We want a bone-shaped toy that rolls around on its own, for dogs left at home and for owners who like to join in from their phone. It needs a friendly face with lit eyes, and it should drive forward, back up and spin whichever way up the dog leaves it. We expect to sell 50,000 a year, all through our own web shop. That means each one gets dropped in its parcel, say from a metre, and any that a dog kills in the first week comes straight back to us.

Keep it under 170 mm long, 75 mm across and 350 g. It should do 3 m/s on a hard floor, or the dog gets bored. Short carpet has to work too, and a lawn would be a nice extra. Plan for 30 minutes of driven play at an average draw of 3 W, in rooms from 0 to 40 °C. Phone control should reach 15 m. It charges from the 5 V USB Micro-B leads our customers already have.

Dogs will stand on it, so take 150 N from a paw on the middle. They'll also drool on it and shed hair into it. It must survive drool and splashes, though not a bath. Owners should be able to take off everything the dog chews by hand, without tools, to wash or replace it. None of that should come off in a dog's mouth, and the dog mustn't be able to reach the charging socket or the power switch.

**Design reasoning**

**What the toy must push against**

A bone rolls best if its two knuckles are the wheels, each with its own motor. Equal speeds drive it and opposite speeds spin it. Wheels of 64 mm diameter stay inside the 75 mm limit, and 3 m/s then needs 895 rpm.

The hard part is reaction. A motor that turns a wheel forward turns the body backward, so something must hold the body. A tail on the floor is the obvious answer. Within 75 mm its tip can lie at most 75 − 32 = 43 mm behind the axle. It works in one direction only, because in reverse it lifts. It is also a stub for the dog to chew.

I hang a weight under the axle instead, which works both ways and rights itself. The motors and cell can't do this alone. Two motors of 16.9 g sit 4 mm below the axis (135 g·mm), but the 11.5 g cell sits about 8.7 mm above it and takes 100 g·mm back. A zinc keel of roughly 69 g brings the body's righting torque to an estimated 8.5 mN·m. At the floor that is 8.5 / 32 = 0.27 N, or 0.09 of a 300 g toy's weight.

That is enough for hard floors; whether it is for short pile isn't shown. A lawn with a rolling resistance of 0.2 would need 0.2 × 2.94 N × 32 mm = 19 mN·m. Even the 50 g left in the mass limit, placed 15 mm down, adds only 7 mN·m. This layout can't manage the lawn.

**Two motors in a narrow waist**

The bone's waist is 38 mm across. Inside the cover and the core's wall, that leaves a radius of 15.5 mm. Two 130-size motors stacked on their flats would reach 16.5 mm at their corners, with no room for a cell. They lie back to back along the bone, each facing its own gearbox. The cell lies on a shelf above them and the keel below. The right half of the core flares with the cover and holds more keel. The left half stays slim so that the cover can slide off over it.

**Twelve to one in 15 mm of radius**

The motor runs at 13,000 rpm. Two gear stages of 10:35 would give about the right ratio. Even at module 0.4, though, the intermediate gear sits 9 mm off the axle and reaches 7.3 mm further, which is past 15.5 mm. Three smaller stages fit: 12:28, 12:28 and 10:22, for 11.98:1.

- **Speed:** 13,000 / 11.98 = 1,085 rpm unloaded. At 1,045 rpm the toy does 3.5 m/s, and the motors still give about 0.09 N together, or 0.03 of the weight.
- **Torque per wheel:** 0.7 mN·m × 11.98 × 0.85 = 7.1 mN·m rated, and 38 mN·m at stall.

Two rated motors could exceed what the keel holds, so the controller limits their common torque to 8.5 mN·m. In a spin the two reactions cancel and the limit doesn't apply.

The gears alternate in material: brass, acetal, nylon, sintered steel. The brass pinion is hobbed and the two compound gears are moulded. The steel output gear is pressed on the axle's knurl. The train can be turned backward, so a dog that twists a wheel spins the motor.

**A paw on the middle**

The 150 N closes the 0.2 mm gap under the cover's waist and passes into the core, then 75 N goes to each wheel. The tyre touches the floor 8.3 mm outboard of the outer bush's centre. The 4.97 mm axle therefore sees 75 × 8.3 = 620 N·mm, or about 52 MPa, which is little for hardened 420 stainless steel that yields above 1,000 MPa. The outer bush takes 75 × 14.2 / 5.9 = 180 N, or 7 MPa on its 5 × 5 mm, half the 14 MPa usually allowed on oil-soaked sintered bronze.

The gearbox lid's nose holds both bushes. Half sleeves on the core shells surround the nose over the full length of the outer bush, so this load goes straight into the shells.

**Drool, hair and drag**

A rubbing seal on each axle is the usual answer. Just 1 N of rubbing at 2.5 mm radius costs 2.5 mN·m per wheel, over a third of a motor's rated 7.1. Instead, the nose reaches 2 mm over the hub's boss with grease in the gap.

The core is closed with sealant in a lap joint. Its front shell is clear, so the eyes shine through a wall without windows. One silicone piece forms the button and the socket's gasket. The pocket under the cover's catch is blind.

**What comes off, and what shouldn't**

The tyre is a 2.8 mm TPU shell that snaps over a bead on the hub. Eighteen pointed keys find each other as it goes on and carry the torque. The bead is steeper behind, so the tyre goes on more easily than it comes off.

The hub's bead is 30.9 mm across and passes the cover's waist, which the flat behind the strip narrows to 33 mm. With the left tyre off, a finger presses a tongue on the core and the cover slides off to the left. The socket and switch lie under it. The price is that every charge means taking off one tyre and the cover.

**Making 50,000**

At this volume, moulds pay for nearly every plastic piece.

- **Cover, strip, eyes and core shells:** PC. The cover's bore widens both ways from the waist, so two side cores can meet there.
- **Gearbox case and lid:** glass-filled nylon, for stiff gear centres. One design of each serves both sides.
- **Hub:** acetal.
- **Keel:** die-cast zinc, because it must fill an odd space around the motors. The seats for the drives are cast by slides, then drilled and tapped.
- **Axle:** cold-headed 420 stainless steel, then hardened and ground.

Motors, bushes, gear pins, cell, screws and connectors are bought.

**Power and leads**

The cell holds 0.47 Ah × 3.7 V = 1.74 Wh. At 3 W that is 35 minutes. The board stands behind the face. A wing at its right end carries the socket and keeps the antenna away from the cell and motors. Two leads go to each motor and three to the cell, all with plugs. The motor leads keep their slack in a well between the motors, and no lead crosses a turning joint. The controller cuts the motors after a one-second stall, with resettable fuses behind it.

**Putting it together**

1. Build each drive: bushes, pins and axle into the lid, then the gears, then the case with its motor.
2. Screw both drives to the keel.
3. Lay this chassis in the rear shell, then add the cell, board, plugs and button cap.
4. Run the sealant, close the front shell and drive four screws.
5. Fit the hubs, the cover and the tyres.

Owners can replace the tyres and the cover. The core is sealed, so opening it is a workshop job.

**Against the brief**

- **Size:** met, 151.5 × 64 × 64 mm against 170 mm long and 75 mm across.
- **Mass:** met, 300 g against 350 g.
- **Speed, 3 m/s:** met by calculation, 3.5 m/s with 3.7 V at the motors. With the 0.27 N that the keel allows, it needs at least 5 m to reach 3 m/s.
- **Drives either way, spins, any way up:** met by the layout.
- **Short carpet:** to be tested. Resistance must stay under 0.09 of the weight, or the keel must become heavier.
- **Lawn:** missed, 8.5 mN·m against 19. It needs more keel than the size and mass limits allow. The buyer has yet to say whether to raise them or drop the lawn.
- **30 minutes at 3 W:** 35 minutes with a new, warm cell, but not shown at 0 °C. An old or cold cell can use up that margin. The cell must still give 1.5 Wh in the cold; if a discharge at 0 °C shows less, a larger one is needed.
- **0 to 40 °C:** to be tested. The motors are cut off when the cell passes 50 °C.
- **15 m phone range:** to be tested.
- **Micro-B charging:** met, with a 5 V, 1.8 A Micro-B socket for a 0.5 A charger.
- **150 N paw:** axle and bushes are fine on paper. The cover, the shells, the gearbox lids, the hubs and the tyre's sag are to be tested, with 6.7 mm of floor clearance at the cover's ends.
- **1 m parcel drop:** to be tested, above all the keel's two M2 screws.
- **A dog's first week:** not shown. The gear teeth have to be worked out for a wheel that a dog jerks round, and the tyres and cover tested under biting.
- **Drool, splashes and hair:** to be tested. The greased gap is no seal under water.
- **Off by hand for washing:** no tools needed. Whether every owner manages the tyre is to be tested on its new lock, not on the snap with its estimated 70 N.
- **Stays on in a dog's mouth:** missed for the tyres. I estimate 70 N pulls one off, and a strong dog can do that. The cover is safe only while the left tyre is on, because after that a tooth can press its catch. The model still has only the snap. Before release, that must give way to a lock that no pull opens. Whether it holds against a strong dog and still opens by hand has to be tested by then too.
- **Socket and switch out of reach:** met while the left tyre stays on. Missed for a dog that pulls it off and then presses the catch. This too rests on the tyre's lock, which has to keep the catch covered.
- **Lit face:** met by the layout. How bright the eyes look is to be tested.
- **50,000 a year:** the processes suit it. Cost is not worked out.

design.py (build123d, millimetres) builds the pieces and their assembly, and ends with product, the parts list, where each made piece names the folder of its shop programs. Its other words: bodies: what moves as one, the first standing still; joins: how the copies of a body hold; joints: a tree, each at 0 in the pose drawn; after: joints that move first; holds_by: the pair that keeps a setting, or hand, or load; lifted: off the floor for this move; couples: gears, screws, belts and cables; followers: pushed along until they touch; rolls: how it runs on the floor; cables: drawn only; order: each copy with the way it comes from, and how far; show: about six seconds of the product at work; comes_out: pulls right out; along: threaded on before the wire is fixed; limbs: a latch, tab or flap that bends as part of its piece; yearly: how many are made in a year; spec: the ratings, loads, sizes and flows of such a product; drives: what moves each axis; tolerances: datums, sizes and fits that matter, by piece. Part 1 of 2:

FILE: design.py
"""Rolling dog toy: a pendulum body between two driven, bone-shaped wheels."""
import functools
import math

from build123d import *


BASE = (Align.CENTER, Align.CENTER, Align.MIN)
TOP = (Align.CENTER, Align.CENTER, Align.MAX)
DRAFT, RIB_DRAFT, CORNER_R = 1, 0.5, 0.4
AXIS_Z = 32  # the wheel axis over the floor; heights below count from this axis, stations (_X) from the middle

# Cover
COVER_HALF, COVER_END_R, WAIST_R, COVER_EDGE = 43.75, 25.25, 19, 0.4
NECK_R, NECK_END, SHOULDER_RISE = 23, 46.25, 0.4
BORE_R = 17.2
MOUTH_X, MOUTH_R, MOUTH_END_R = 38, 21.45, 21.6
COVER_RIB_X, COVER_RIB_ANGLES = 44, (60, 120, 240, 300)  # the ribs that centre the left end on the core
COVER_RIB_WAIST, COVER_RIB_END = (17.25, 17.7, 1.7), (17.65, 22.3, 0.9)  # edge radius, root radius, thickness
RIB_RAMP, RIB_RAMP_ANGLE, CATCH_RIB_MORE = 3, 30, 0.7  # the rear rib is thicker and ends square, for the catch
BED_DEPTH = 3.2  # the wall behind the strip, whose flat keys the cover to the core

# Strip and eyes
STRIP_L, STRIP_H = 60, 6
EYE_L, EYE_H, EYE_X = 15, 2.3, 15
DOT_D, DOT_X = 1.3, 1.5  # thin spots in the dark-tinted strip, through which the two status lights shine
STRIP_T, EYE_T, EYE_RIM, INLAY_GAP = 2, 1, 0.7, 0.1  # the gap is the bond line
STATUS_WINDOW = (5.5, 2.3)

# Tyre: rows of radius, height at the lobes and height at the saddles, from the rim to the dimple
TYRE_X, CROWN_Z, TYRE_EDGE = 44.6, 14, 1.5
TYRE_ROWS = [(26, 0, 0), (30.2, 6.2, 6.2), (AXIS_Z, CROWN_Z, CROWN_Z), (30.2, 22, 19.2), (25, 28.4, 22.9), (16.5, 31.15, 24.4), (9.5, 29, 23.7), (4.5, 24.4, 22.5), (0.5, 22, 22)]
RIM_WAY, DIMPLE_WAY = (0.9, 1, 1), (-1, -0.08, -0.02)
LOBE_FULLNESS = 0.7
HOLLOW_ROWS = [(23.3, -1, -1), (27.5, 7, 7), (29.2, CROWN_Z, CROWN_Z), (27.7, 20.7, 17.8), (23.4, 26.1, 20.5), (16.5, 28.4, 21.6), (11, 26.7, 21.2), (6, 22.2, 20.3), (0.5, 19.7, 19.7)]
HOLLOW_WAY = (0.4, 1, 1)
SLEEVE_R, SLEEVE_ROOT, TYRE_GRIP = 17.2, 1.7, 0.05
TYRE_RIBS, TYRE_RIB_T, TYRE_RIB_Z, TYRE_RIB_R = 8, 1.4, 9, 7

# Hub, small enough to pass the cover's waist
HUB_X, HUB_L, HUB_R, HUB_WALL = 50.6, 11.8, 14.9, 1.5
BEAD_R, BEAD_Z, BEAD_BACK, BEAD_RAMP, HUB_LAND, HUB_STEP = 15.45, 2, 1, 1.4, 4, 1.2  # the bead is steeper behind, so that the tyre goes on more easily than off
KEYS, KEY_W, KEY_POINT, KEY_ROOT_R, KEY_R, KEY_PLAY = 18, 2.3, 2, 13.9, 14.6, 0.1  # pointed on hub and tyre, so that they find each other
HUB_BOSS_D, HUB_RIBS, HUB_RIB_T, HUB_RIB_L = 8.3, 6, 1, 5.2
HUB_PLAY, HUB_FIT, HUB_LEAD = 0.15, 0.04, 0.4  # the boss's end runs against the outer bush, and keeps the axle from sliding in

# Core shells: the left half passes the cover's waist, the right half flares with the cover and holds more of the keel
CORE_R, FLARE_R, CORE_WALL, CORE_HALF, CORE_END_WALL = 17, 21.2, 1.5, 48.5, 1.3
CORE_FLAT, CORE_FLAT_WALL, CORE_LEAD = 15.6, 1.2, (1.4, 0.8)
LAP_T, LAP_H, LAP_GAP = 0.65, 0.8, 0.12
COLLAR_TO, COLLAR_R = 54.3, 7.5  # the half sleeves that shut in each gearbox nose
END_RIB_ZS, END_RIB_T, END_RIB_GAP = (10, -7.75), 1, 0.15  # they hold the drives endwise; the lower ones lie over the keel and keep it from turning
EAR_X, EAR_Z, EAR_T, EAR_BOSS_D, EAR_BOSS_H = 51.4, 9.3, 2.4, 4.8, 5.8
SHELF_Z, SHELF_T = 4.4, 1
POST_X, POST_Z, POST_D = 25.3, 6.6, 3.8
CATCH_ROOT, CATCH_TIP, CATCH_W, CATCH_T, CATCH_SLOT, CATCH_BEND = 24, 50, 8, 2, 1, 5.6
CATCH_FLOOR, CATCH_WALL = 12.35, 1.2  # the blind pocket under the catch
BARB_R, BARB_W = 19.2, 5
STOP_L, STOP_R, COVER_PLAY = 1.4, 22.8, 0.1
PULL_OFF = 115  # tyres and cover come off by hand, for washing and to reach socket and button

# Motor: size 130, with two threads in its face
MOTOR_X, MOTOR_Z, MOTOR_ROOM = 29.5, -4, 0.35
MOTOR_SCREW_Y, MOTOR_THREAD_L = 6.15, 3
MOTOR_D, MOTOR_FLATS, MOTOR_L, MOTOR_CAP, MOTOR_TABS = 20.1, 15.1, 25, 5, 3
MOTOR_SHAFT_D, MOTOR_SHAFT_L, MOTOR_BOSS_D, MOTOR_BOSS_H = 2, 8, 6.1, 1.6
TAB_Y, TAB_T, TAB_W = 6.6, 0.4, 2
MOTOR_RPM, MOTOR_RATED, MOTOR_STALL = 13000, 0.0007, 0.0037  # torques in N m
WHEEL_RPM = 1045  # 3.5 m/s on a hard floor, with a full cell

# Gears: module, pinion teeth, wheel teeth, and the pinion's shift, which the wheel gives up
FINE, COARSE = (0.4, 12, 28, 0.3), (0.5, 10, 22, 0.35)
PRESSURE_ANGLE, BACKLASH, GEAR_YIELD = 20, 0.06, 0.85
PINION_X, PINION_W, PINION_BORE, PINION_LEAD = 31.2, 3.4, 1.98, 0.3
FIRST_X, FIRST_L, SECOND_X, SECOND_L, WHEEL_W = 31.5, 6.4, 34.9, 7, 2.6
OUTPUT_X, OUTPUT_W, OUTPUT_BORE = 39.1, 2.6, 5.08
PIN_D, PIN_L, PIN_XS, PIN_SEAT, PIN_PRESS, GEAR_BORE, FIRST_PIN_R = 1.5, 16, (29.8, 30.2), 1.54, 0.01, 1.6, 7
GEAR_PLAY, THRUST_D, PIN_LEAD, PIN_CAP = 0.1, 3.2, 0.4, 0.7

# Gearbox
CASE_R, CASE_SIDE, CASE_SHORT, CASE_BOTTOM, CASE_H, CASE_WALL, CASE_FLOOR = 15.2, 14.2, 9.7, 8.4, 13.5, 0.95, 1.6
CASE_SCREWS, CASE_BOSS_D = [(11.55, 6.65), (-7.9, 4)], 3.5
LID_T, LID_TONGUE_W, SPIGOT_H, SPIGOT_GAP, SPIGOT_LEAD = 1.4, 7, 0.7, 0.05, 0.5
NOSE_R, NOSE_END = 6.25, 55  # the nose reaches over the hub's boss: a greased labyrinth that doesn't drag
BUSH_D, BUSH_L, BUSH_BORE, BUSH_PRESS, BUSH_XS, AXLE_HOLE = 9, 5, 5, 0.08, (41.9, 47.8), 6

# Axle; its straight knurl is drawn as a plain land
AXLE_D, AXLE_HEAD_D, AXLE_HEAD_H, KNURL_D, KNURL_L, KNURL_LEAD, AXLE_FLAT, AXLE_FLAT_L = 4.97, 6.4, 1, 5.18, 2.6, 0.2, 2, 5

# Keel
KEEL_CLEAR, KEEL_WING, KEEL_FRONT, KEEL_GAP = 0.15, -10.1, 10.1, 0.1
KEEL_WELL, KEEL_SCREW_Z, KEEL_DRAFT = -9.4, -12, 3
KEEL_SLOT_X, KEEL_SLOT_Y, KEEL_SLOT = 36.5, 3.6, (9, 2.2, 5)  # two slots core out the thick end

# Screws: diameter, length, head diameter, head height
SMALL_SCREW, SHELL_SCREW, M2_SCREW = (1.7, 6, 3.2, 1.4), (2.2, 8, 4.2, 1.8), (2, 5, 4, 1.6)
MOTOR_SCREW = (2, 4, 3.8, 1.2)
SMALL_PILOT, SMALL_CLEAR, SMALL_DEPTH = 1.4, 2, 5.6
SHELL_PILOT, SHELL_CLEAR = 1.85, 2.5
M2_CLEAR, M2_DRILL, M2_THREAD, M2_DEPTH = 2.3, 1.6, 4.3, 5.2

# Cell and foam
CELL_L, CELL_W, CELL_T, CELL_BOARD, CELL_EDGE = 42, 20, 6.5, 4, 2
CELL_PAD, BOARD_PAD = (36, 16, 0.5), (18, 4, 1)

# Board; places on it are (along the bone, up)
BOARD_L, BOARD_H, BOARD_T, BOARD_Y, BOARD_CORNER = 58, 19, 1, -10.7, 1
BOARD_WING = (31, 44.2, 13)  # from, to, top: it carries the socket and, far from cell and motors, the antenna
MOTOR_NOTCH, CELL_NOTCH = (-4, 4, -3.2), (-22, -16, 5)  # from, to, floor
LED_PITCH = 7  # two LEDs behind each eye
USB_AT, BUTTON_AT = (38.2, -3.5), (27.7, -0.8)
MOTOR_PLUG_AT, CELL_PLUG_AT = (9, -5), (-8, 4.9)
USB_W, USB_T, USB_H, USB_MOUTH, USB_FLARE = 7.5, 2.5, 4.9, (6.9, 1.85), (8, 3, 0.6)  # USB 2.0 Micro-B
USB_WINDOW, USB_RIB_Y, USB_RIB_L, USB_RIB_GAP = (8.8, 3.8), 4, 8, 0.05  # ribs on both sides of the board take the plug's push and pull
SWITCH_SIZE, SWITCH_KNOB_D, SWITCH_H, SWITCH_TRAVEL = (4.2, 2.8, 1.4), 1.6, 1.9, 0.25
CAP_D, CAP_PROUD, CAP_GAP, CAP_WEB, CAP_PIP_D, CAP_PIP_GAP = 6, 0.9, 0.3, 0.5, 2, 0.1
SKIRT_D, SKIRT_WALL, GASKET, GASKET_WALL, GASKET_SQUEEZE = 10, 1, (11.4, 6.6), 1.2, 0.4
PLUG_PITCH, HEADER_L, HEADER_H, HEADER_FLOOR, HEADER_SIDE, PLUG_L = 1.2, 4.5, 1.4, 0.25, 0.9, 3.8  # Molex Pico-EZmate
PLUG_GRIP, LEAD_D = 0.04, 0.8

# Worked out from the sizes above
LID_X = MOTOR_X + CASE_H
AXLE_END = HUB_X + HUB_L - HUB_WALL
CELL_Z = SHELF_Z + SHELF_T / 2 + 0.1 + CELL_PAD[2]
FINE_RATIO, COARSE_RATIO = FINE[2] / FINE[1], COARSE[2] / COARSE[1]
RATIO = FINE_RATIO ** 2 * COARSE_RATIO
HUB_BOSS_L = AXLE_END - BUSH_XS[1] - BUSH_L - HUB_PLAY
KEEL_DECK = -CASE_BOTTOM
KEEL_HALF = CORE_HALF - CORE_END_WALL - 2 * KEEL_CLEAR
KEEL_FLAT = CORE_FLAT - CORE_FLAT_WALL - 2 * KEEL_CLEAR
BOARD_ROOM = CORE_FLAT - CORE_FLAT_WALL + BOARD_Y - BOARD_T
CAP_ARM = SKIRT_D / 2 - SKIRT_WALL
CAP_BEND = round(math.degrees((CAP_PIP_GAP + SWITCH_TRAVEL) / (CAP_ARM + SWITCH_KNOB_D / 2)), 1)


def slope(angle):
    return math.tan(math.radians(angle))


def centre_distance(stage):
    return stage[0] * (stage[1] + stage[2]) / 2


def bearing(a, b):
    return math.degrees(math.atan2(b[1] - a[1], b[0] - a[0]))


def pin_place(radius, other, distance):
    """The point at a radius from the axle that lies a distance on from another axis."""
    reach = math.hypot(*other)
    angle = math.atan2(other[1], other[0]) + math.acos((radius ** 2 + reach ** 2 - distance ** 2) / (2 * radius * reach))
    return radius * math.cos(angle), radius * math.sin(angle)


def mesh_turn(stage, wheel_at, wheel_turn, pinion_at):
    """How a pinion stands when its wheel stands at wheel_turn."""
    line = bearing(wheel_at, pinion_at)
    return line + 180 + 180 / stage[1] - (wheel_turn - line) * stage[2] / stage[1]


MOTOR_AT = (0, MOTOR_Z)
MOTOR_SCREWS = [(-MOTOR_SCREW_Y, MOTOR_Z), (MOTOR_SCREW_Y, MOTOR_Z)]
FIRST_AT = pin_place(FIRST_PIN_R, MOTOR_AT, centre_distance(FINE))
SECOND_AT = pin_place(centre_distance(COARSE), FIRST_AT, centre_distance(FINE))
PIN_ATS = (FIRST_AT, SECOND_AT)
SECOND_TURN = mesh_turn(COARSE, (0, 0), 0, SECOND_AT)
FIRST_TURN = mesh_turn(FINE, SECOND_AT, SECOND_TURN, FIRST_AT)
PINION_TURN = mesh_turn(FINE, FIRST_AT, FIRST_TURN, MOTOR_AT)


# ---------------------------------------------------------------- cover, strip and eyes (X along the bone, eyes toward -Y)

@functools.cache
def waist_body():
    with BuildPart() as body:
        with BuildSketch() as outline:
            with BuildLine():
                end = [(COVER_HALF, COVER_END_R), (COVER_HALF + SHOULDER_RISE, NECK_R), (NECK_END, NECK_R), (NECK_END, 0)]
                ThreePointArc((-COVER_HALF, COVER_END_R), (0, WAIST_R), (COVER_HALF, COVER_END_R))
                Polyline(*end, *[(-x, r) for x, r in reversed(end)])
            make_face()
            fillet(outline.vertices().group_by(Axis.Y)[-1], COVER_EDGE)
        revolve(axis=Axis.X)
    return body.part


@functools.cache
def front_layer(depth):
    """All that lies before a face which follows the cover's front line at this depth."""
    with BuildPart() as layer:
        with BuildSketch():
            with BuildLine():
                ThreePointArc((-COVER_HALF, depth - COVER_END_R), (0, depth - WAIST_R), (COVER_HALF, depth - COVER_END_R))
                Polyline((COVER_HALF, depth - COVER_END_R), (COVER_HALF, -AXIS_Z), (-COVER_HALF, -AXIS_Z), (-COVER_HALF, depth - COVER_END_R))
            make_face()
        extrude(amount=WAIST_R / 2, both=True)
    return layer.part


def front_slots(length, height, xs=(0,), grow=0):
    """Round-ended bars that run forward from the axis."""
    with BuildPart() as bars:
        with BuildSketch(Plane.XZ):
            with Locations(*[(x, 0) for x in xs]):
                SlotOverall(length + 2 * grow, height + 2 * grow)
        extrude(amount=AXIS_Z)
    return bars.part


def cover_rib(length, more=0):
    """A rear rib that runs from the waist to the left."""
    with BuildPart() as rib:
        for x, (edge, root, thick) in ((0, COVER_RIB_WAIST), (-length, COVER_RIB_END)):
            with BuildSketch(Plane.YZ.offset(x)):
                with Locations(((edge + root) / 2, 0)):
                    Rectangle(root - edge, thick + more)
        loft()
    return rib.part


@functools.cache
def cover_bore():
    """The room inside the cover, with its flat; the right half is a smooth funnel that leads the core in."""
    with BuildPart() as rib:
        add(cover_rib(COVER_RIB_X))
        with Locations(Location((RIB_RAMP - COVER_RIB_X, COVER_RIB_END[0], 0), (0, 0, -RIB_RAMP_ANGLE))):
            Box(2 * RIB_RAMP + 2, 2 * RIB_RAMP, RIB_RAMP, align=(Align.CENTER, Align.MAX, Align.CENTER), mode=Mode.SUBTRACT)
    with BuildPart() as bore:
        with BuildSketch():
            with BuildLine():
                ThreePointArc((-MOUTH_X, MOUTH_R), (0, BORE_R), (MOUTH_X, MOUTH_R))
                Polyline((MOUTH_X, MOUTH_R), (NECK_END, MOUTH_END_R), (NECK_END, 0), (-NECK_END, 0), (-NECK_END, MOUTH_END_R), (-MOUTH_X, MOUTH_R))
            make_face()
        revolve(axis=Axis.X)
        add(front_layer(BED_DEPTH), mode=Mode.SUBTRACT)
        with Locations(*[Rot(angle, 0, 0) for angle in COVER_RIB_ANGLES]):
            add(rib.part, mode=Mode.SUBTRACT)
        add(cover_rib(NECK_END, CATCH_RIB_MORE), mode=Mode.SUBTRACT)
    return bore.part


def make_cover():
    with BuildPart() as cover:
        add(waist_body())
        add(cover_bore(), mode=Mode.SUBTRACT)
        add(front_slots(STRIP_L, STRIP_H, grow=INLAY_GAP) & front_layer(STRIP_T), mode=Mode.SUBTRACT)
        add(front_slots(EYE_L, EYE_H, (-EYE_X, EYE_X)), mode=Mode.SUBTRACT)
        add(front_slots(*STATUS_WINDOW), mode=Mode.SUBTRACT)
    return cover.part


def make_strip():
    """Bonded on the floor of its recess with two-part polyurethane, which fills and seals the gaps round it and round the eyes."""
    with BuildPart() as strip:
        add(front_slots(STRIP_L, STRIP_H))
        add(waist_body(), mode=Mode.INTERSECT)
        add(front_layer(STRIP_T), mode=Mode.INTERSECT)
        add(front_slots(EYE_L, EYE_H, (-EYE_X, EYE_X), INLAY_GAP), mode=Mode.SUBTRACT)
        with BuildPart(mode=Mode.SUBTRACT):
            add(front_slots(EYE_L, EYE_H, (-EYE_X, EYE_X), EYE_RIM + INLAY_GAP))
            with BuildSketch(Plane.XZ):
                with Locations((-DOT_X, 0), (DOT_X, 0)):
                    Circle(DOT_D / 2)
            extrude(amount=AXIS_Z)
            add(front_layer(EYE_T), mode=Mode.SUBTRACT)
    return strip.part


def make_eye():
    with BuildPart() as eye:
        add(front_slots(EYE_L, EYE_H, (EYE_X,), EYE_RIM))
        add(front_layer(EYE_T), mode=Mode.SUBTRACT)
        add(front_slots(EYE_L, EYE_H, (EYE_X,)))
        add(front_layer(STRIP_T), mode=Mode.INTERSECT)
        add(waist_body(), mode=Mode.INTERSECT)
    return eye.part


# ---------------------------------------------------------------- wheel (Z along the axle, outward)

@functools.cache
def knuckle(hollow=False):
    """The tyre's outside, or its hollow: a loft through round rings that rise at the two lobes and fall at the two saddles."""
    rows, way = (HOLLOW_ROWS, HOLLOW_WAY) if hollow else (TYRE_ROWS, RIM_WAY)
    course = Edge.make_spline([Vector(*row) for row in rows], tangents=[Vector(*way).normalized(), Vector(*DIMPLE_WAY).normalized()], scale=False)
    rings = []
    for step in range(33):
        radius, lobe, saddle = course.position_at(step / 32)
        points = []
        for k in range(24):
            angle = k * math.pi / 12
            rise = math.sin(angle) ** 2
            rise += LOBE_FULLNESS * radius / AXIS_Z * rise * (1 - rise)
            points.append(Vector(radius * math.cos(angle), radius * math.sin(angle), saddle + (lobe - saddle) * rise))
        rings.append(Wire([Edge.make_spline(points, periodic=True, parameters=list(range(25)))]))
    return Solid.make_loft(rings)


def hub_outline(land=HUB_R, end=KEY_ROOT_R):
    """The hub's drum, or its seat in the tyre: a land with the bead, and a narrower end for the keys."""
    tip = end - (HUB_L - HUB_LAND - HUB_STEP) * slope(RIB_DRAFT)
    with BuildPart() as drum:
        with BuildSketch(Plane.XZ):
            Polygon((0, 0), (land, 0), (land, BEAD_Z - BEAD_BACK), (BEAD_R, BEAD_Z), (land, BEAD_Z + BEAD_RAMP), (land, HUB_LAND),
                    (end, HUB_LAND + HUB_STEP), (tip, HUB_L - HUB_LEAD), (tip - HUB_LEAD, HUB_L), (0, HUB_L), align=None)
        revolve(axis=Axis.Z)
    return drum.part


def pointed_keys(inner, outer, root, tip, turn=0):
    """A ring of keys between two radii, which run from root to a point at tip."""
    shoulder = tip - math.copysign(KEY_POINT, tip - root)
    with BuildPart() as key:
        with BuildSketch(Plane.YZ.offset(inner - 1)):
            half = KEY_W / 2 - abs(shoulder - root) * slope(RIB_DRAFT)
            Polygon((-KEY_W / 2, root), (KEY_W / 2, root), (half, shoulder), (0, tip), (-half, shoulder), align=None)
        extrude(amount=outer - inner + 1, dir=(1, 0, 0))
    with BuildPart() as keys:
        with PolarLocations(0, KEYS, turn):
            add(key.part)
        draft = HUB_L * slope(RIB_DRAFT) / 2
        Cone(outer + draft, outer - draft, HUB_L + 1, align=BASE, mode=Mode.INTERSECT)
        Cone(inner + draft, inner - draft, HUB_L + 1, align=BASE, mode=Mode.SUBTRACT)
    return keys.part


def make_tyre():
    """Of TPU, 85 Shore A: an even shell, tied by ribs to the sleeve that snaps over the hub's bead. The ribs stop on the hub's face."""
    seat = HUB_X - TYRE_X
    with BuildPart() as sleeve:
        with BuildSketch(Plane.XY.offset(seat)):
            Circle(SLEEVE_R)
        extrude(amount=AXIS_Z, taper=-RIB_DRAFT)
        with BuildSketch(Plane.XY.offset(seat + HUB_L)):
            Circle(SLEEVE_R - SLEEVE_ROOT)
        extrude(amount=AXIS_Z, mode=Mode.SUBTRACT)
        with BuildSketch(Plane.XY.offset(TYRE_RIB_Z)):
            with PolarLocations(TYRE_RIB_R, TYRE_RIBS, 180 / TYRE_RIBS):
                Rectangle(AXIS_Z, TYRE_RIB_T, align=(Align.MIN, Align.CENTER))
        extrude(amount=AXIS_Z, taper=-RIB_DRAFT)
        with Locations((0, 0, seat)):
            add(hub_outline(HUB_R - TYRE_GRIP, KEY_R + KEY_PLAY), mode=Mode.SUBTRACT)
            Cone(HUB_R + HUB_LEAD, HUB_R - 2 * HUB_LEAD, 3 * HUB_LEAD, align=BASE, mode=Mode.SUBTRACT)
            add(pointed_keys(KEY_ROOT_R + KEY_PLAY, HUB_R + 1, HUB_L, HUB_LAND + HUB_STEP, 180 / KEYS))
    with BuildPart() as hollow:
        add(knuckle(hollow=True))
        add(sleeve.part, mode=Mode.SUBTRACT)
    with BuildPart() as tyre:
        add(knuckle())
        fillet(tyre.edges().group_by(Axis.Z)[0], TYRE_EDGE)
        add(hollow.part, mode=Mode.SUBTRACT)
    return tyre.part


def make_hub():
    web, bore = HUB_L - HUB_WALL, (BUSH_BORE + HUB_FIT) / 2
    boss, wide, narrow = web - HUB_BOSS_L, HUB_R - HUB_WALL, KEY_ROOT_R - HUB_WALL
    with BuildPart() as hub:
        add(hub_outline())
        add(pointed_keys(KEY_ROOT_R - 1, KEY_R, HUB_LAND - 0.3, HUB_L - HUB_LEAD))
        with BuildPart(mode=Mode.SUBTRACT) as room:
            with BuildSketch(Plane.XZ):
                Polygon((0, 0), (wide + 0.06, 0), (wide, HUB_LAND - 0.6), (narrow, HUB_LAND + HUB_STEP - 0.4), (narrow - 0.1, web), (0, web), align=None)
            revolve(axis=Axis.Z)
            with BuildSketch(Plane.XY.offset(boss)):
                Circle(HUB_BOSS_D / 2)
            extrude(amount=HUB_BOSS_L, taper=-RIB_DRAFT, mode=Mode.SUBTRACT)
            for k in range(HUB_RIBS // 2):
                with BuildSketch(Plane.XY.offset(web - HUB_RIB_L)):
                    Rectangle(2 * HUB_R, HUB_RIB_T, rotation=360 * k / HUB_RIBS)
                extrude(amount=HUB_RIB_L, taper=-DRAFT, mode=Mode.SUBTRACT)
            fillet(room.edges().group_by(Axis.Z)[-1], CORNER_R)
        with BuildPart(mode=Mode.SUBTRACT):
            with Locations((0, 0, boss)):
                Cylinder(bore, HUB_BOSS_L, align=BASE)
                Cone(bore + HUB_LEAD, bore, HUB_LEAD, align=BASE)
            with BuildSketch(Plane.YZ):
                flat, start = AXLE_FLAT + HUB_FIT, web - AXLE_FLAT_L + HUB_PLAY
                Polygon((bore + 0.1, start), (bore + 0.1, web), (flat, web), (flat, start + 2 * HUB_LEAD), align=None)
            extrude(amount=bore, both=True, mode=Mode.SUBTRACT)
        Cylinder(M2_CLEAR / 2, HUB_L, align=BASE, mode=Mode.SUBTRACT)
    return hub.part


def make_axle():
    length = AXLE_END - OUTPUT_X
    with BuildPart() as axle:
        Cylinder(AXLE_HEAD_D / 2, AXLE_HEAD_H, align=TOP)
        fillet(axle.edges().group_by(Axis.Z)[0], 0.3)
        Cylinder(AXLE_D / 2, length, align=BASE)
        chamfer(axle.edges().group_by(Axis.Z)[-1], 0.3)
        Cylinder(KNURL_D / 2, KNURL_L, align=BASE)
        with Locations((0, 0, KNURL_L)):
            Cone(KNURL_D / 2, AXLE_D / 2, KNURL_LEAD, align=BASE)
        with Locations((0, AXLE_FLAT + 1, length)):
            Box(AXLE_D, 2, AXLE_FLAT_L, align=TOP, mode=Mode.SUBTRACT)
        with Locations((0, 0, length)):
            tapped_m2()
    return axle.part


def tapped_m2():
    """A blind M2 hole, down from the present places."""
    Cylinder(M2_SCREW[0] / 2, M2_THREAD, align=TOP, mode=Mode.SUBTRACT)
    Cylinder(M2_DRILL / 2, M2_DEPTH, align=TOP, mode=Mode.SUBTRACT)


# ---------------------------------------------------------------- gears

def gear_outline(module, teeth, shift):
    """Involute teeth, the first on +X."""
    pitch, press = module * teeth / 2, math.radians(PRESSURE_ANGLE)
    base, root, tip = pitch * math.cos(press), pitch - module * (1.25 - shift), pitch + module * (1 + shift)
    half = (module * (math.pi / 2 + 2 * shift * math.tan(press)) - BACKLASH / 2) / (2 * pitch) + math.tan(press) - press
    start = max(base, root)
    radii = [start + (tip - start) * k for k in (0, 0.15, 0.4, 0.7, 1)]
    flank = [(r, half - math.tan(math.acos(base / r)) + math.acos(base / r)) for r in radii]

    def at(radius, angle):
        return radius * math.cos(angle), radius * math.sin(angle)

    with BuildSketch(mode=Mode.PRIVATE) as outline:
        with BuildLine():
            for k in range(teeth):
                mid, step = 2 * math.pi * k / teeth, 2 * math.pi / teeth
                rising, falling = [at(r, mid - a) for r, a in flank], [at(r, mid + a) for r, a in flank]
                Spline(*rising)
                ThreePointArc(rising[-1], at(tip, mid), falling[-1])
                Spline(*falling)
                ThreePointArc(falling[0], at(root - 0.01, mid + step / 2), at(start, mid + step - flank[0][1]))
        make_face()
    return outline.sketch


def pinion_outline(stage):
    return gear_outline(stage[0], stage[1], stage[3])


def wheel_outline(stage):
    return gear_outline(stage[0], stage[2], -stage[3])


def make_pinion():
    with BuildPart() as pinion:
        extrude(pinion_outline(FINE), PINION_W)
        Cylinder(PINION_BORE / 2, PINION_W, align=BASE, mode=Mode.SUBTRACT)
        Cone(PINION_BORE / 2 + PINION_LEAD, PINION_BORE / 2, PINION_LEAD, align=BASE, mode=Mode.SUBTRACT)
    return pinion.part


def compound_gear(stage, length):
    with BuildPart() as gear:
        extrude(wheel_outline(FINE), WHEEL_W)
        extrude(pinion_outline(stage), length)
        Cylinder(GEAR_BORE / 2, length, align=BASE, mode=Mode.SUBTRACT)
        with Locations((0, 0, length)):
            Cone(GEAR_BORE / 2, GEAR_BORE / 2 + PINION_LEAD, PINION_LEAD, align=TOP, mode=Mode.SUBTRACT)
    return gear.part


def make_first_gear():
    return compound_gear(FINE, FIRST_L)


def make_second_gear():
    return compound_gear(COARSE, SECOND_L)


def make_output_gear():
    with BuildPart() as gear:
        extrude(wheel_outline(COARSE), OUTPUT_W)
        Cylinder(OUTPUT_BORE / 2, OUTPUT_W, align=BASE, mode=Mode.SUBTRACT)
    return gear.part


# ---------------------------------------------------------------- gearbox (Z along the axle, outward; Y up)

def case_outline(inset=0, bosses=False):
    with BuildSketch(mode=Mode.PRIVATE) as outline:
        Circle(CASE_R - inset)
        with Locations((inset - CASE_SHORT, inset - CASE_BOTTOM)):
            Rectangle(CASE_SHORT + CASE_SIDE - 2 * inset, 2 * CASE_R, align=(Align.MIN, Align.MIN), mode=Mode.INTERSECT)
        if bosses:
            with Locations(*CASE_SCREWS):
                Circle(CASE_BOSS_D / 2 + inset - CASE_WALL, mode=Mode.SUBTRACT)
    return outline.sketch


def case_body(inset, floor, bosses=False):
    """The case's outside, or its room, drafted down from the rim."""
    with BuildPart() as body:
        with BuildSketch(Plane.XY.offset(floor)):
            add(case_outline(inset + (CASE_H - floor) * slope(RIB_DRAFT + 0.1), bosses))
        with BuildSketch(Plane.XY.offset(CASE_H)):
            add(case_outline(inset, bosses))
        loft(ruled=True)
    return body.part


def make_gearbox_case():
    with BuildPart() as case:
        add(case_body(0, 0))
        # two ribs on the short side stand behind the board, above and below the charging socket
        with BuildSketch(Plane.XY.offset(CASE_H)):
            with Locations(*[(BOARD_Y + USB_RIB_GAP, USB_AT[1] + side * USB_RIB_Y) for side in (-1, 1)]):
                Rectangle(-BOARD_Y - CASE_SHORT + CASE_WALL / 2, END_RIB_T + 0.2, align=(Align.MIN, Align.CENTER))
        extrude(amount=-CASE_H, taper=RIB_DRAFT)
        with BuildPart(mode=Mode.SUBTRACT) as room:
            add(case_body(CASE_WALL, CASE_FLOOR, bosses=True))
            fillet(room.edges().group_by(Axis.Z)[0].sort_by(SortBy.LENGTH)[-2:], CORNER_R)
        # the first pin's hole goes through, and the motor's face shuts it
        for at, gear_x, floor in ((FIRST_AT, FIRST_X, 0), (SECOND_AT, SECOND_X, PIN_XS[1] - GEAR_PLAY - MOTOR_X)):
            thrust = gear_x - GEAR_PLAY - MOTOR_X
            with BuildSketch(Plane.XY.offset(thrust)):
                with Locations(at):
                    Circle(THRUST_D / 2)
            extrude(amount=CASE_FLOOR - thrust, taper=-DRAFT)
            with Locations((*at, thrust)):
                Cylinder(PIN_SEAT / 2, thrust - floor, align=TOP, mode=Mode.SUBTRACT)
                Cone(PIN_SEAT / 2, PIN_SEAT / 2 + PIN_LEAD, PIN_LEAD, align=TOP, mode=Mode.SUBTRACT)
        with Locations(MOTOR_AT):
            Cylinder(MOTOR_BOSS_D / 2 + 0.025, CASE_FLOOR + CORNER_R, align=BASE, mode=Mode.SUBTRACT)
            Cone(MOTOR_BOSS_D / 2 + 0.325, MOTOR_BOSS_D / 2 + 0.025, 0.3, align=BASE, mode=Mode.SUBTRACT)
        with Locations(*[(*at, CASE_FLOOR) for at in MOTOR_SCREWS]):
            CounterSinkHole(M2_CLEAR / 2, MOTOR_SCREW[2] / 2 + MOTOR_SCREW[3] - (MOTOR_SCREW[2] - MOTOR_SCREW[0]) / 2, CASE_FLOOR, 90)
        with Locations(*[(*at, CASE_H) for at in CASE_SCREWS]):
            Cylinder(SMALL_PILOT / 2, SMALL_DEPTH, align=TOP, mode=Mode.SUBTRACT)
    return case.part


def make_gearbox_lid():
    inner, outer = BUSH_XS[0] + BUSH_L - LID_X, BUSH_XS[1] - LID_X
    nose, seat = NOSE_END - LID_X, (BUSH_D - BUSH_PRESS) / 2
    pin_ends, pin_hole, spigot = [x + PIN_L - LID_X for x in PIN_XS], (PIN_D - PIN_PRESS) / 2, CASE_WALL + SPIGOT_GAP
    with BuildPart() as lid:
        # the plate, whose lower edge stands on the keel and whose tongue lies in the keel's notch
        with BuildSketch():
            Circle(CASE_R)
            with Locations((0, -CASE_R)):
                Trapezoid(LID_TONGUE_W - 2 * SPIGOT_LEAD, 3 * SPIGOT_LEAD, 90 + math.degrees(math.atan(1 / 3)), align=(Align.CENTER, Align.MIN), mode=Mode.INTERSECT)
            with Locations((0, 3 * SPIGOT_LEAD - CASE_R)):
                Rectangle(LID_TONGUE_W, CASE_R, align=(Align.CENTER, Align.MIN))
            add(case_outline())
        extrude(amount=LID_T)
        extrude(case_outline(spigot, bosses=True), -SPIGOT_H)
        # a tapered rim leads the spigot into the case
        with BuildPart():
            for more, depth in ((0, SPIGOT_H), (0.4, SPIGOT_H + SPIGOT_LEAD)):
                with BuildSketch(Plane.XY.offset(-depth)):
                    add(case_outline(spigot + more))
            loft(ruled=True)
            extrude(case_outline(spigot + 1.2), -2 * SPIGOT_H, mode=Mode.SUBTRACT)
            with Locations(*CASE_SCREWS):
                Cylinder(CASE_BOSS_D / 2 + SPIGOT_LEAD, 2 * SPIGOT_H, align=TOP, mode=Mode.SUBTRACT)
        with BuildSketch(Plane.XY.offset(LID_T)):
            Circle(NOSE_R)
        extrude(amount=nose - LID_T, taper=DRAFT)
        fillet(lid.faces().filter_by(Plane.XY).filter_by_position(Axis.Z, LID_T, LID_T + 0.1)[0].inner_wires()[0].edges(), CORNER_R)
        # thrust faces; that of the first gear is a half sleeve, open toward the output gear
        second_thrust = SECOND_X + SECOND_L + GEAR_PLAY - LID_X
        with Locations((*SECOND_AT, second_thrust)):
            Cylinder(THRUST_D / 2, 1, align=BASE)
        with BuildSketch(Plane.XY.offset(FIRST_X + FIRST_L + GEAR_PLAY - LID_X)):
            with Locations(FIRST_AT):
                Circle(THRUST_D / 2 + 0.4)
                Rectangle(THRUST_D, 2 * THRUST_D, align=(Align.MAX, Align.CENTER), mode=Mode.SUBTRACT)
        extrude(amount=LID_X - FIRST_X - FIRST_L - GEAR_PLAY, taper=-DRAFT)
        # blind seats, into which the gear pins are pressed
        with BuildSketch(Plane.XY.offset(LID_T)):
            with Locations(*PIN_ATS):
                Circle(THRUST_D / 2 + 0.4)
        extrude(amount=max(pin_ends) + PIN_CAP - LID_T, taper=5)
        for at, mouth, pin_end in zip(PIN_ATS, (-SPIGOT_H, second_thrust), pin_ends):
            with Locations((*at, mouth)):
                Cylinder(pin_hole, pin_end - mouth, align=BASE, mode=Mode.SUBTRACT)
                Cone(pin_hole + PINION_LEAD, pin_hole, PINION_LEAD, align=BASE, mode=Mode.SUBTRACT)
                Cylinder(pin_hole + PINION_LEAD, PIN_L, align=TOP, mode=Mode.SUBTRACT)
        # bush seats with their lead-ins
        with BuildSketch(Plane.XZ):
            bush_end, mouth = outer + BUSH_L, BUSH_D / 2 + 0.05
            Polygon((0, -SPIGOT_H), (seat + 0.3, -SPIGOT_H), (seat, 0.3 - SPIGOT_H), (seat, inner), (AXLE_HOLE / 2, inner), (AXLE_HOLE / 2, outer), (seat, outer),
                    (seat, bush_end - 0.3), (mouth, bush_end), (mouth + 0.02, nose - 0.3), (mouth + 0.3, nose), (0, nose), align=None)
        revolve(axis=Axis.Z, mode=Mode.SUBTRACT)
        with Locations(*CASE_SCREWS):
            Cylinder(SMALL_CLEAR / 2, LID_T, align=BASE, mode=Mode.SUBTRACT)
        with Locations((0, KEEL_SCREW_Z)):
            Cylinder(M2_CLEAR / 2, LID_T, align=BASE, mode=Mode.SUBTRACT)
    return lid.part


# ---------------------------------------------------------------- the core's form, and the keel (as it lies in the body)

def core_outline(inset=0, right=1, lead=False):
    """Half the core's length section, drawn in by inset. right is the sign of X at the toy's right end."""
    end, radius, flare = CORE_HALF + 1, CORE_R - inset, FLARE_R - inset
    with BuildSketch(mode=Mode.PRIVATE) as outline:
        with BuildLine():
            TangentArc((0, radius), (right * MOUTH_X, flare), tangent=(right, 0))
            left = [(-end, radius - CORE_LEAD[1] * (1 + 1 / CORE_LEAD[0])), (CORE_LEAD[0] - CORE_HALF, radius)] if lead else [(-end, radius)]
            Polyline(*[(right * x, r) for x, r in ((MOUTH_X, flare), (end, flare), (end, 0), (-end, 0), *left, (0, radius))])
        make_face()
    return outline.sketch


def core_form(inset=0, right=1, lead=False):
    with BuildPart() as form:
        revolve(core_outline(inset, right, lead), Axis.X)
    return form.part


def keel_notch(side):
    """The room for a lid's tongue; its floor is the square seat of the drive."""
    with BuildPart() as notch:
        with BuildSketch(Plane(origin=(side * LID_X, 0, KEEL_SCREW_Z), x_dir=(0, 1, 0), z_dir=(side, 0, 0))):
            RectangleRounded(LID_TONGUE_W + KEEL_GAP, 2 * (KEEL_DECK - KEEL_SCREW_Z + CORNER_R + KEEL_GAP), CORNER_R)
        extrude(amount=CORE_R + CORE_R, taper=-KEEL_DRAFT)
    return notch.part


def keel_blank():
    """The keel before its holes are drilled: it carries the drives, and its low mass is what they push against."""
    rear_face = MOTOR_X - MOTOR_L - MOTOR_ROOM
    with BuildPart() as keel:
        with BuildSketch(Plane.XY.offset(KEEL_WING)):
            with Locations((0, -KEEL_FLAT)):
                Rectangle(2 * KEEL_HALF, 3 * CORE_R, align=(Align.CENTER, Align.MIN))
        extrude(amount=-CORE_R, taper=DRAFT)
        add(core_form(CORE_WALL + KEEL_CLEAR), mode=Mode.INTERSECT)
        with BuildSketch(Plane.XY.offset(KEEL_WING)):
            Rectangle(2 * KEEL_HALF, 2 * KEEL_FRONT)
        extrude(amount=KEEL_DECK - KEEL_WING, taper=KEEL_DRAFT)
        with BuildPart(mode=Mode.SUBTRACT) as beds:
            with BuildSketch(Plane.YZ):
                with Locations(MOTOR_AT):
                    Circle(MOTOR_D / 2 + KEEL_GAP)
                    Rectangle(MOTOR_D + 1, MOTOR_FLATS + 2 * KEEL_GAP, mode=Mode.INTERSECT)
            extrude(amount=MOTOR_X + MOTOR_ROOM, both=True)
            with BuildSketch(Plane.XY.offset(MOTOR_Z - MOTOR_FLATS / 2 - KEEL_GAP)):
                Rectangle(2 * rear_face, 4 * CORE_R)
            extrude(amount=KEEL_WELL - MOTOR_Z + MOTOR_FLATS / 2 + KEEL_GAP, taper=KEEL_DRAFT, mode=Mode.SUBTRACT)
            fillet(beds.edges().group_by(Axis.Z)[0].filter_by(Axis.Y), CORNER_R)
        # a well between the motors, for the slack of their leads
        with BuildSketch(Plane.XY.offset(KEEL_WELL)):
            Rectangle(2 * MOTOR_NOTCH[1], 4 * CORE_R)
        extrude(amount=CORE_R, taper=-KEEL_DRAFT, mode=Mode.SUBTRACT)
        with BuildSketch(Plane.XY.offset(KEEL_DECK)):
            with Locations((KEEL_SLOT_X, -KEEL_SLOT_Y), (KEEL_SLOT_X, KEEL_SLOT_Y)):
                SlotOverall(*KEEL_SLOT[:2])
        extrude(amount=-KEEL_SLOT[2], taper=KEEL_DRAFT, mode=Mode.SUBTRACT)
        for side in (-1, 1):
            add(keel_notch(side), mode=Mode.SUBTRACT)
    return keel.part


def make_keel():
    with BuildPart() as keel:
        add(keel_blank())
        with Locations(*[Location((side * LID_X, 0, KEEL_SCREW_Z), (0, side * 90, 0)) for side in (-1, 1)]):
            tapped_m2()
    return keel.part


# ---------------------------------------------------------------- core shells (X along the bone, Y up, the joint on Z = 0)

def half_core(inset, half, right, flat=None, lead=False):
    """Half the core's form, with drafted ends."""
    with BuildPart() as form:
        with BuildSketch():
            Rectangle(2 * half, 4 * FLARE_R)
        extrude(amount=flat or FLARE_R + 1, taper=RIB_DRAFT + 0.1)
        add(core_form(inset, right, lead), mode=Mode.INTERSECT)
    return form.part


def lap(inset, half, right):
    """The joint face's outline, drawn in by inset."""
    with BuildSketch(mode=Mode.PRIVATE) as face:
        add(core_outline(inset, right))
        mirror(about=Plane.XZ)
        Rectangle(2 * half, 4 * FLARE_R, mode=Mode.INTERSECT)
    return face.sketch


def half_shell(right, flat=None):
    """What both shells have: wall, end walls, and the half sleeves with their ears."""
    root, rib_edge = CORE_HALF - CORE_END_WALL / 2, LID_X + LID_T + END_RIB_GAP + CORE_R * slope(RIB_DRAFT) / 2
    with BuildPart() as ribs:
        for y in END_RIB_ZS:
            with BuildSketch():
                with Locations((rib_edge, y), (-rib_edge - CORE_R, y)):
                    Rectangle(CORE_R, END_RIB_T, align=(Align.MIN, Align.CENTER))
            extrude(amount=FLARE_R, taper=-RIB_DRAFT)
    with BuildPart() as collar:
        with BuildSketch(Plane.YZ.offset(root)):
            Circle(COLLAR_R)
        extrude(amount=COLLAR_TO - root, taper=DRAFT)
        with BuildSketch():
            Rectangle(2 * COLLAR_TO, 4 * COLLAR_R)
        extrude(amount=COLLAR_R + 1, taper=DRAFT, mode=Mode.INTERSECT)
        with BuildSketch() as ears:
            with Locations(((root + COLLAR_TO) / 2, 0)):
                Rectangle(COLLAR_TO - root, 2 * EAR_Z + EAR_BOSS_D + 0.4)
            fillet(ears.vertices().group_by(Axis.X)[-1], EAR_BOSS_D / 2)
        extrude(amount=EAR_T, taper=DRAFT)
    with BuildPart() as room:
        add(half_core(CORE_WALL, CORE_HALF - CORE_END_WALL, right, flat and flat - CORE_FLAT_WALL))
        fillet([edge for edge in room.edges() if abs(edge.center().X) > LID_X + LID_T and edge.center().Z > 1], CORNER_R)
        add(ribs.part, mode=Mode.SUBTRACT)
    with BuildPart() as shell:
        add(half_core(0, CORE_HALF, right, flat, lead=True))
        add(room.part, mode=Mode.SUBTRACT)
        with Locations(Rot(0, 0, 0), Rot(0, 0, 180)):
            add(collar.part)
        add(nose_seats(), mode=Mode.SUBTRACT)
    return shell.part


def nose_seats():
    root = NOSE_R + 0.02 + slope(DRAFT)
    with BuildPart() as seats:
        with BuildSketch(Plane.YZ.offset(LID_X + LID_T - 1)):
            Circle(root)
        extrude(amount=NOSE_END - LID_X, taper=DRAFT)
        mirror(about=Plane.YZ)
    return seats.part


def make_front_shell():
    """Of clear plastic: the lights shine through its closed wall."""
    inside = CORE_FLAT - CORE_FLAT_WALL
    with BuildPart() as shell:
        add(half_shell(1, CORE_FLAT))
        extrude(lap(CORE_WALL - LAP_T - LAP_GAP, CORE_HALF - CORE_END_WALL - 0.2, 1), LAP_H + LAP_GAP, dir=(0, 0, 1), mode=Mode.SUBTRACT)
        with BuildSketch():
            with GridLocations(2 * EAR_X - 1.2, 2 * EAR_Z, 2, 2):
                RectangleRounded(EAR_BOSS_D + 1.2, EAR_BOSS_D, 1)
        extrude(amount=EAR_BOSS_H, taper=DRAFT)
        with GridLocations(2 * EAR_X, 2 * EAR_Z, 2, 2):
            Cone(SHELL_PILOT / 2 + 0.03, SHELL_PILOT / 2 - 0.03, EAR_BOSS_H, align=BASE, mode=Mode.SUBTRACT)
        with BuildSketch(Plane.XY.offset(inside - BOARD_ROOM + USB_RIB_GAP)):
            with Locations(*[(USB_AT[0], USB_AT[1] + side * USB_RIB_Y) for side in (-1, 1)]):
                SlotOverall(USB_RIB_L, END_RIB_T)
        extrude(amount=BOARD_ROOM, taper=-DRAFT)
        with BuildSketch(Plane.XY.offset(inside)):
            with Locations(USB_AT):
                RectangleRounded(*USB_WINDOW, 0.6)
            with Locations(BUTTON_AT):
                Circle(CAP_D / 2 + CAP_GAP)
        extrude(amount=CORE_FLAT_WALL, mode=Mode.SUBTRACT)
        chamfer([edge for wire in shell.faces().filter_by(Plane.XY).filter_by_position(Axis.Z, inside, inside)[0].inner_wires() for edge in wire.edges()
                 if abs(wire.bounding_box().center().Y - USB_AT[1]) < 1], CAP_GAP)
    return shell.part


def catch_room(beyond=CORNER_R):
    """The blind pocket under the catch, open toward the left end."""
    with BuildPart() as room:
        with BuildSketch(Plane.YZ.offset(CATCH_ROOT)):
            with Locations((0, CATCH_FLOOR)):
                RectangleRounded(CATCH_W + 2 * (CATCH_SLOT + CORNER_R), CORE_R - CATCH_T - CATCH_FLOOR, CORNER_R, align=(Align.CENTER, Align.MIN))
        extrude(amount=CATCH_TIP - CATCH_ROOT + beyond, taper=-RIB_DRAFT)
        fillet(room.faces().sort_by(Axis.X)[0].edges(), CORNER_R - 0.05)
    return room.part


def catch_housing(wall):
    """The pocket's outside, with walls of this thickness."""
    with BuildPart() as housing:
        with BuildSketch(Plane.XY.offset(CATCH_FLOOR - wall - 0.2)):
            with Locations((CATCH_ROOT - wall, 0)):
                Rectangle(CATCH_TIP, CATCH_W + 2 * (CATCH_SLOT + CORNER_R + wall + 0.1), align=(Align.MIN, Align.CENTER))
        extrude(amount=CORE_R, taper=-DRAFT)
    return housing.part

def make_rear_shell():
    """Its +X is the toy's left."""
    with BuildPart() as stop:
        with BuildSketch():
            Rectangle(STOP_L, 4 * STOP_R)
        extrude(amount=STOP_R + 1, taper=RIB_DRAFT)
        Cylinder(STOP_R, 2 * STOP_L, rotation=(0, 90, 0), mode=Mode.INTERSECT)
        Cylinder(FLARE_R - CORE_WALL / 2, 2 * STOP_L, rotation=(0, 90, 0), mode=Mode.SUBTRACT)
    with BuildPart() as shelf:
        with BuildSketch(Plane.XY.offset(BOARD_Y)):
            with Locations((0, SHELF_Z)):
                Rectangle(2 * POST_X + 1, SHELF_T)
        extrude(amount=FLARE_R - BOARD_Y, taper=-RIB_DRAFT)
        with BuildSketch(Plane.XY.offset(BOARD_Y)):
            with Locations((-POST_X, POST_Z), (POST_X, POST_Z)):
                Circle(POST_D / 2)
        extrude(amount=FLARE_R - BOARD_Y, taper=-RIB_DRAFT)
        add(catch_housing(CATCH_WALL) & half_core(0, CORE_HALF - CORE_END_WALL / 2, -1))
        add(core_form(CORE_WALL / 2, -1), mode=Mode.INTERSECT)
        with Locations((-POST_X, POST_Z, BOARD_Y), (POST_X, POST_Z, BOARD_Y)):
            Cylinder(SMALL_PILOT / 2, SMALL_DEPTH, align=BASE, mode=Mode.SUBTRACT)
    with BuildPart() as barb:
        with BuildSketch():
            face = NECK_END + COVER_PLAY
            Polygon((face, 0), (face, BARB_R), (CATCH_TIP - 1, BARB_R), (CATCH_TIP, BARB_R - 1), (CATCH_TIP, 0), align=None)
        revolve(axis=Axis.X)
        with BuildSketch(Plane.XY.offset(CORE_R - CATCH_T)):
            Rectangle(3 * CATCH_TIP, BARB_W)
        extrude(amount=BARB_R, taper=DRAFT, mode=Mode.INTERSECT)
    with BuildPart() as shell:
        add(half_shell(-1))
        add(shelf.part)
        lip = CORE_HALF - CORE_END_WALL - 0.3
        extrude(lap(CORE_WALL - LAP_T, lip, -1) - lap(CORE_WALL, CORE_HALF, -1), LAP_H, dir=(0, 0, -1))
        with GridLocations(2 * EAR_X, 2 * EAR_Z, 2, 2):
            Cylinder(SHELL_CLEAR / 2, EAR_T, align=BASE, mode=Mode.SUBTRACT)
        # the cover lies between a stop and the square barb of a springy tongue, which a finger presses once the left tyre is off
        with Locations((-NECK_END - COVER_PLAY - STOP_L / 2, 0)):
            add(stop.part)
        add(barb.part)
        add(catch_room(), mode=Mode.SUBTRACT)
        with BuildSketch(Plane.XY.offset(CORE_R - CATCH_T - 1)):
            with Locations(*[(CATCH_ROOT + CORNER_R, side * (CATCH_W + CATCH_SLOT) / 2) for side in (-1, 1)]):
                SlotOverall(CATCH_TIP, CATCH_SLOT, align=(Align.MIN, Align.CENTER))
        extrude(amount=CATCH_T + 1, taper=-DRAFT, mode=Mode.SUBTRACT)
    return shell.part


# ---------------------------------------------------------------- board, button cap and pads

def make_main_board():
    with BuildPart() as board:
        with BuildSketch() as outline:
            Rectangle(BOARD_L, BOARD_H)
            start, end, top = BOARD_WING
            with Locations((0, -BOARD_H / 2)):
                Rectangle(end, BOARD_H, align=Align.MIN)
            with Locations((start, 0)):
                Rectangle(end - start, top, align=Align.MIN)
            for start, end, floor in (MOTOR_NOTCH, CELL_NOTCH):
                with Locations(((start + end) / 2, floor + math.copysign(BOARD_H / 2, floor))):
                    Rectangle(end - start, BOARD_H, mode=Mode.SUBTRACT)
            fillet(outline.vertices(), BOARD_CORNER)
            with Locations((-POST_X, POST_Z), (POST_X, POST_Z)):
                Circle(SMALL_CLEAR / 2, mode=Mode.SUBTRACT)
        extrude(amount=BOARD_T)
    return board.part


def make_button_cap():
    """A silicone key on a thin web. Its skirt, and the gasket round the socket, are squeezed between shell and board, and shut both openings."""
    socket = (USB_AT[0] - BUTTON_AT[0], USB_AT[1] - BUTTON_AT[1])
    with BuildPart() as cap:
        with BuildSketch():
            Circle(SKIRT_D / 2)
            with Locations(socket):
                RectangleRounded(*GASKET, GASKET_WALL + 0.4)
            with Locations((SKIRT_D / 2, socket[1] / 2)):
                Circle(2 * SKIRT_WALL)
            with Locations(socket):
                RectangleRounded(*(size - 2 * GASKET_WALL for size in GASKET), 0.4, mode=Mode.SUBTRACT)
        extrude(amount=-BOARD_ROOM - GASKET_SQUEEZE)
        with Locations((0, 0, -CAP_WEB)):
            Cylinder(CAP_ARM, BOARD_ROOM, align=TOP, mode=Mode.SUBTRACT)
        Cylinder(CAP_PIP_D / 2, BOARD_ROOM - SWITCH_H - CAP_PIP_GAP, align=TOP)
        with BuildSketch():
            Circle(CAP_D / 2)
        extrude(amount=CORE_FLAT_WALL + CAP_PROUD, taper=DRAFT)
        fillet(cap.edges().group_by(Axis.Z)[-1], 0.8)
    return cap.part


def foam_pad(length, width, thick):
    with BuildPart() as pad:
        with BuildSketch():
            RectangleRounded(length, width, 1)
        extrude(amount=thick)
    return pad.part


def make_cell_pad():
    return foam_pad(*CELL_PAD)


def make_board_pad():
    return foam_pad(*BOARD_PAD)


# ---------------------------------------------------------------- bought parts

def make_motor():
    with BuildPart() as motor:
        with BuildSketch():
            Circle(MOTOR_D / 2)
            Rectangle(MOTOR_D + 1, MOTOR_FLATS, mode=Mode.INTERSECT)
        extrude(amount=MOTOR_CAP - MOTOR_L)
        fillet(motor.faces().sort_by(Axis.Z)[-1].edges(), 0.9)
        with BuildSketch(Plane.XY.offset(-MOTOR_L)):
            Circle(MOTOR_D / 2 - 0.5)
            Rectangle(MOTOR_D, MOTOR_FLATS - 1, mode=Mode.INTERSECT)
        extrude(amount=MOTOR_CAP)
        Cylinder(MOTOR_BOSS_D / 2, MOTOR_BOSS_H, align=BASE)
        Cylinder(MOTOR_SHAFT_D / 2 + 0.02, 2 * MOTOR_BOSS_H + 2, mode=Mode.SUBTRACT)
        with Locations((-MOTOR_SCREW_Y, 0), (MOTOR_SCREW_Y, 0)):
            Cylinder(MOTOR_SCREW[0] / 2, MOTOR_THREAD_L + 0.5, align=TOP, mode=Mode.SUBTRACT)
        with Locations((0, 0, -MOTOR_L)):
            Cylinder(MOTOR_BOSS_D / 2, MOTOR_TABS / 2, align=TOP)
        with Locations((-TAB_Y, 0, -MOTOR_L), (TAB_Y, 0, -MOTOR_L)):
            Box(TAB_T, TAB_W, MOTOR_TABS, align=TOP)
    return motor.part


def make_motor_shaft():
    inside = MOTOR_BOSS_H + 0.9
    with BuildPart() as shaft:
        with Locations((0, 0, -inside)):
            Cylinder(MOTOR_SHAFT_D / 2, MOTOR_SHAFT_L + inside, align=BASE)
        chamfer(shaft.edges().group_by(Axis.Z)[-1], 0.2)
    return shaft.part


def make_motor_capacitor():
    """Its leads stand on the motor's two terminals."""
    with BuildPart() as capacitor:
        for side in (-1, 1):
            with BuildLine() as lead:
                FilletPolyline((side * TAB_Y, 0), (side * TAB_Y, 4), (side, 4), radius=1.5)
            with BuildSketch(Plane.XZ):
                with Locations((side * TAB_Y, 0)):
                    Circle(TAB_T / 2)
            sweep(path=lead.line)
        with Locations((0, 4)):
            Cylinder(1.8, 1.6)
    return capacitor.part


def make_cell():
    with BuildPart() as cell:
        with Locations((CELL_BOARD / 2, 0)):
            Box(CELL_L - CELL_BOARD, CELL_W, CELL_T, align=BASE)
        fillet(cell.edges().filter_by(Axis.X), CELL_EDGE)
    return cell.part


def make_cell_protection():
    with BuildPart() as taped:
        with Locations(((CELL_BOARD - CELL_L) / 2, 0, 0.4)):
            Box(CELL_BOARD, CELL_W - 3, CELL_T - 2, align=BASE)
        fillet(taped.edges().filter_by(Axis.Y).group_by(Axis.X)[0], 0.8)
    return taped.part


def make_bush():
    with BuildPart() as bush:
        Cylinder(BUSH_D / 2, BUSH_L, align=BASE)
        Cylinder(BUSH_BORE / 2, BUSH_L, align=BASE, mode=Mode.SUBTRACT)
        chamfer(bush.edges().filter_by(GeomType.CIRCLE), 0.3)
    return bush.part


def make_gear_pin():
    with BuildPart() as pin:
        Cylinder(PIN_D / 2, PIN_L, align=BASE)
        chamfer(pin.edges().filter_by(GeomType.CIRCLE), 0.15)
    return pin.part


def pan_screw(d, length, head_d, head_h, point):
    with BuildPart() as screw:
        Cylinder(head_d / 2, head_h, align=BASE)
        fillet(screw.edges().group_by(Axis.Z)[-1], head_h / 2)
        Cylinder(d / 2, length - point, align=TOP)
        with Locations((0, 0, point - length)):
            Cone(max(d / 2 - point / 2, 0.15), d / 2, point, align=TOP)
        with BuildSketch(Plane.XY.offset(head_h)):
            Rectangle(head_d / 2, d / 4)
            Rectangle(d / 4, head_d / 2)
        extrude(amount=-head_h / 2, mode=Mode.SUBTRACT)
    return screw.part


def make_small_screw():
    return pan_screw(*SMALL_SCREW, 0.8 * SMALL_SCREW[0])


def make_shell_screw():
    return pan_screw(*SHELL_SCREW, 0.8 * SHELL_SCREW[0])


def make_machine_screw():
    return pan_screw(*M2_SCREW, 0.25)


def make_motor_screw():
    """Countersunk; its origin is the middle of the head's top."""
    d, length, head_d, head_h = MOTOR_SCREW
    with BuildPart() as screw:
        with BuildSketch(Plane.XZ):
            Polygon((0, 0), (head_d / 2, 0), (head_d / 2, (head_d - d) / 2 - head_h), (d / 2, -head_h), (d / 2, 0.25 - length), (d / 2 - 0.25, -length), (0, -length), align=None)
        revolve(axis=Axis.Z)
        with BuildSketch():
            Rectangle(head_d / 2, d / 4)
            Rectangle(d / 4, head_d / 2)
        extrude(amount=-0.7 * head_h, mode=Mode.SUBTRACT)
    return screw.part


def make_charging_socket():
    with BuildPart() as socket:
        for (width, thick), floor, mode in (((USB_W, USB_T), 0, Mode.ADD), (USB_FLARE[:2], USB_H - USB_FLARE[2], Mode.ADD), (USB_MOUTH, 1.3, Mode.SUBTRACT)):
            with BuildSketch(Plane.XY.offset(floor)) as outline:
                Rectangle(width, thick)
                chamfer(outline.vertices().group_by(Axis.Y)[-1], 0.75)
            extrude(amount=USB_H - floor, mode=mode)
        with Locations((0, -0.3)):
            Box(5, 0.6, USB_H - 0.8, align=BASE)
    return socket.part


def make_power_switch():
    with BuildPart() as switch:
        Box(*SWITCH_SIZE, align=BASE)
        with Locations((0, 0, SWITCH_SIZE[2])):
            Cylinder(SWITCH_KNOB_D / 2 + 0.05, 0.8, align=TOP, mode=Mode.SUBTRACT)
    return switch.part


def make_switch_knob():
    with BuildPart() as knob:
        with Locations((0, 0, SWITCH_H)):
            Cylinder(SWITCH_KNOB_D / 2, SWITCH_H - SWITCH_SIZE[2] + 0.8 - SWITCH_TRAVEL, align=TOP)
    return knob.part


def plug(poles, less=0):
    """The leads leave toward -Y; the rib on one side is the key."""
    width = poles * PLUG_PITCH + 0.6 - less
    with BuildPart() as body:
        with BuildSketch(Plane.XY.offset(HEADER_FLOOR)):
            with Locations((0, (PLUG_L - HEADER_L) / 2)):
                Rectangle(width, PLUG_L)
            with Locations((width / 2, 0)):
                Rectangle(0.6, 1)
        extrude(amount=HEADER_H - HEADER_FLOOR + 0.1)
    return body.part


def header(poles):
    with BuildPart() as body:
        Box(poles * PLUG_PITCH + 2 * HEADER_SIDE, HEADER_L, HEADER_H, align=BASE)
        add(plug(poles, PLUG_GRIP), mode=Mode.SUBTRACT)
    return body.part


def make_motor_plug():
    return plug(2)


def make_cell_plug():
    return plug(3)


def make_motor_header():
    return header(2)


def make_cell_header():
    return header(3)


# ---------------------------------------------------------------- places

SIDES = {"left": -1, "right": 1}
BODY = Pos(0, 0, AXIS_Z)
DRIVES = [BODY * Rot(0, 0, 180) * Location(Plane.YZ), BODY * Location(Plane.YZ)]
FRONT = BODY * Location(Plane.XZ)
REAR = BODY * Rot(0, 0, 180) * Location(Plane.XZ)
BOARD = FRONT * Pos(0, 0, -BOARD_Y)
PARTS = BOARD * Pos(0, 0, BOARD_T)
MOTOR_PLUGS = [PARTS * Pos(side * MOTOR_PLUG_AT[0], MOTOR_PLUG_AT[1]) * Rot(0, 0, -90 * side) for side in SIDES.values()]
CELL_PLUG = PARTS * Pos(*CELL_PLUG_AT) * Rot(0, 0, -90)


def both(piece, x, places=((0, 0),), turn=0):
    """Copies in the left drive, then in the right one."""
    return [drive * Pos(*at, x) * Rot(0, 0, turn) * piece for drive in DRIVES for at in places]


if __name__ == "__main__":
    eye, bush, small_screw, shell_screw, machine_screw = make_eye(), make_bush(), make_small_screw(), make_shell_screw(), make_machine_screw()
    gear_pin, board_pad, motor_header, motor_plug = make_gear_pin(), make_board_pad(), make_motor_header(), make_motor_plug()
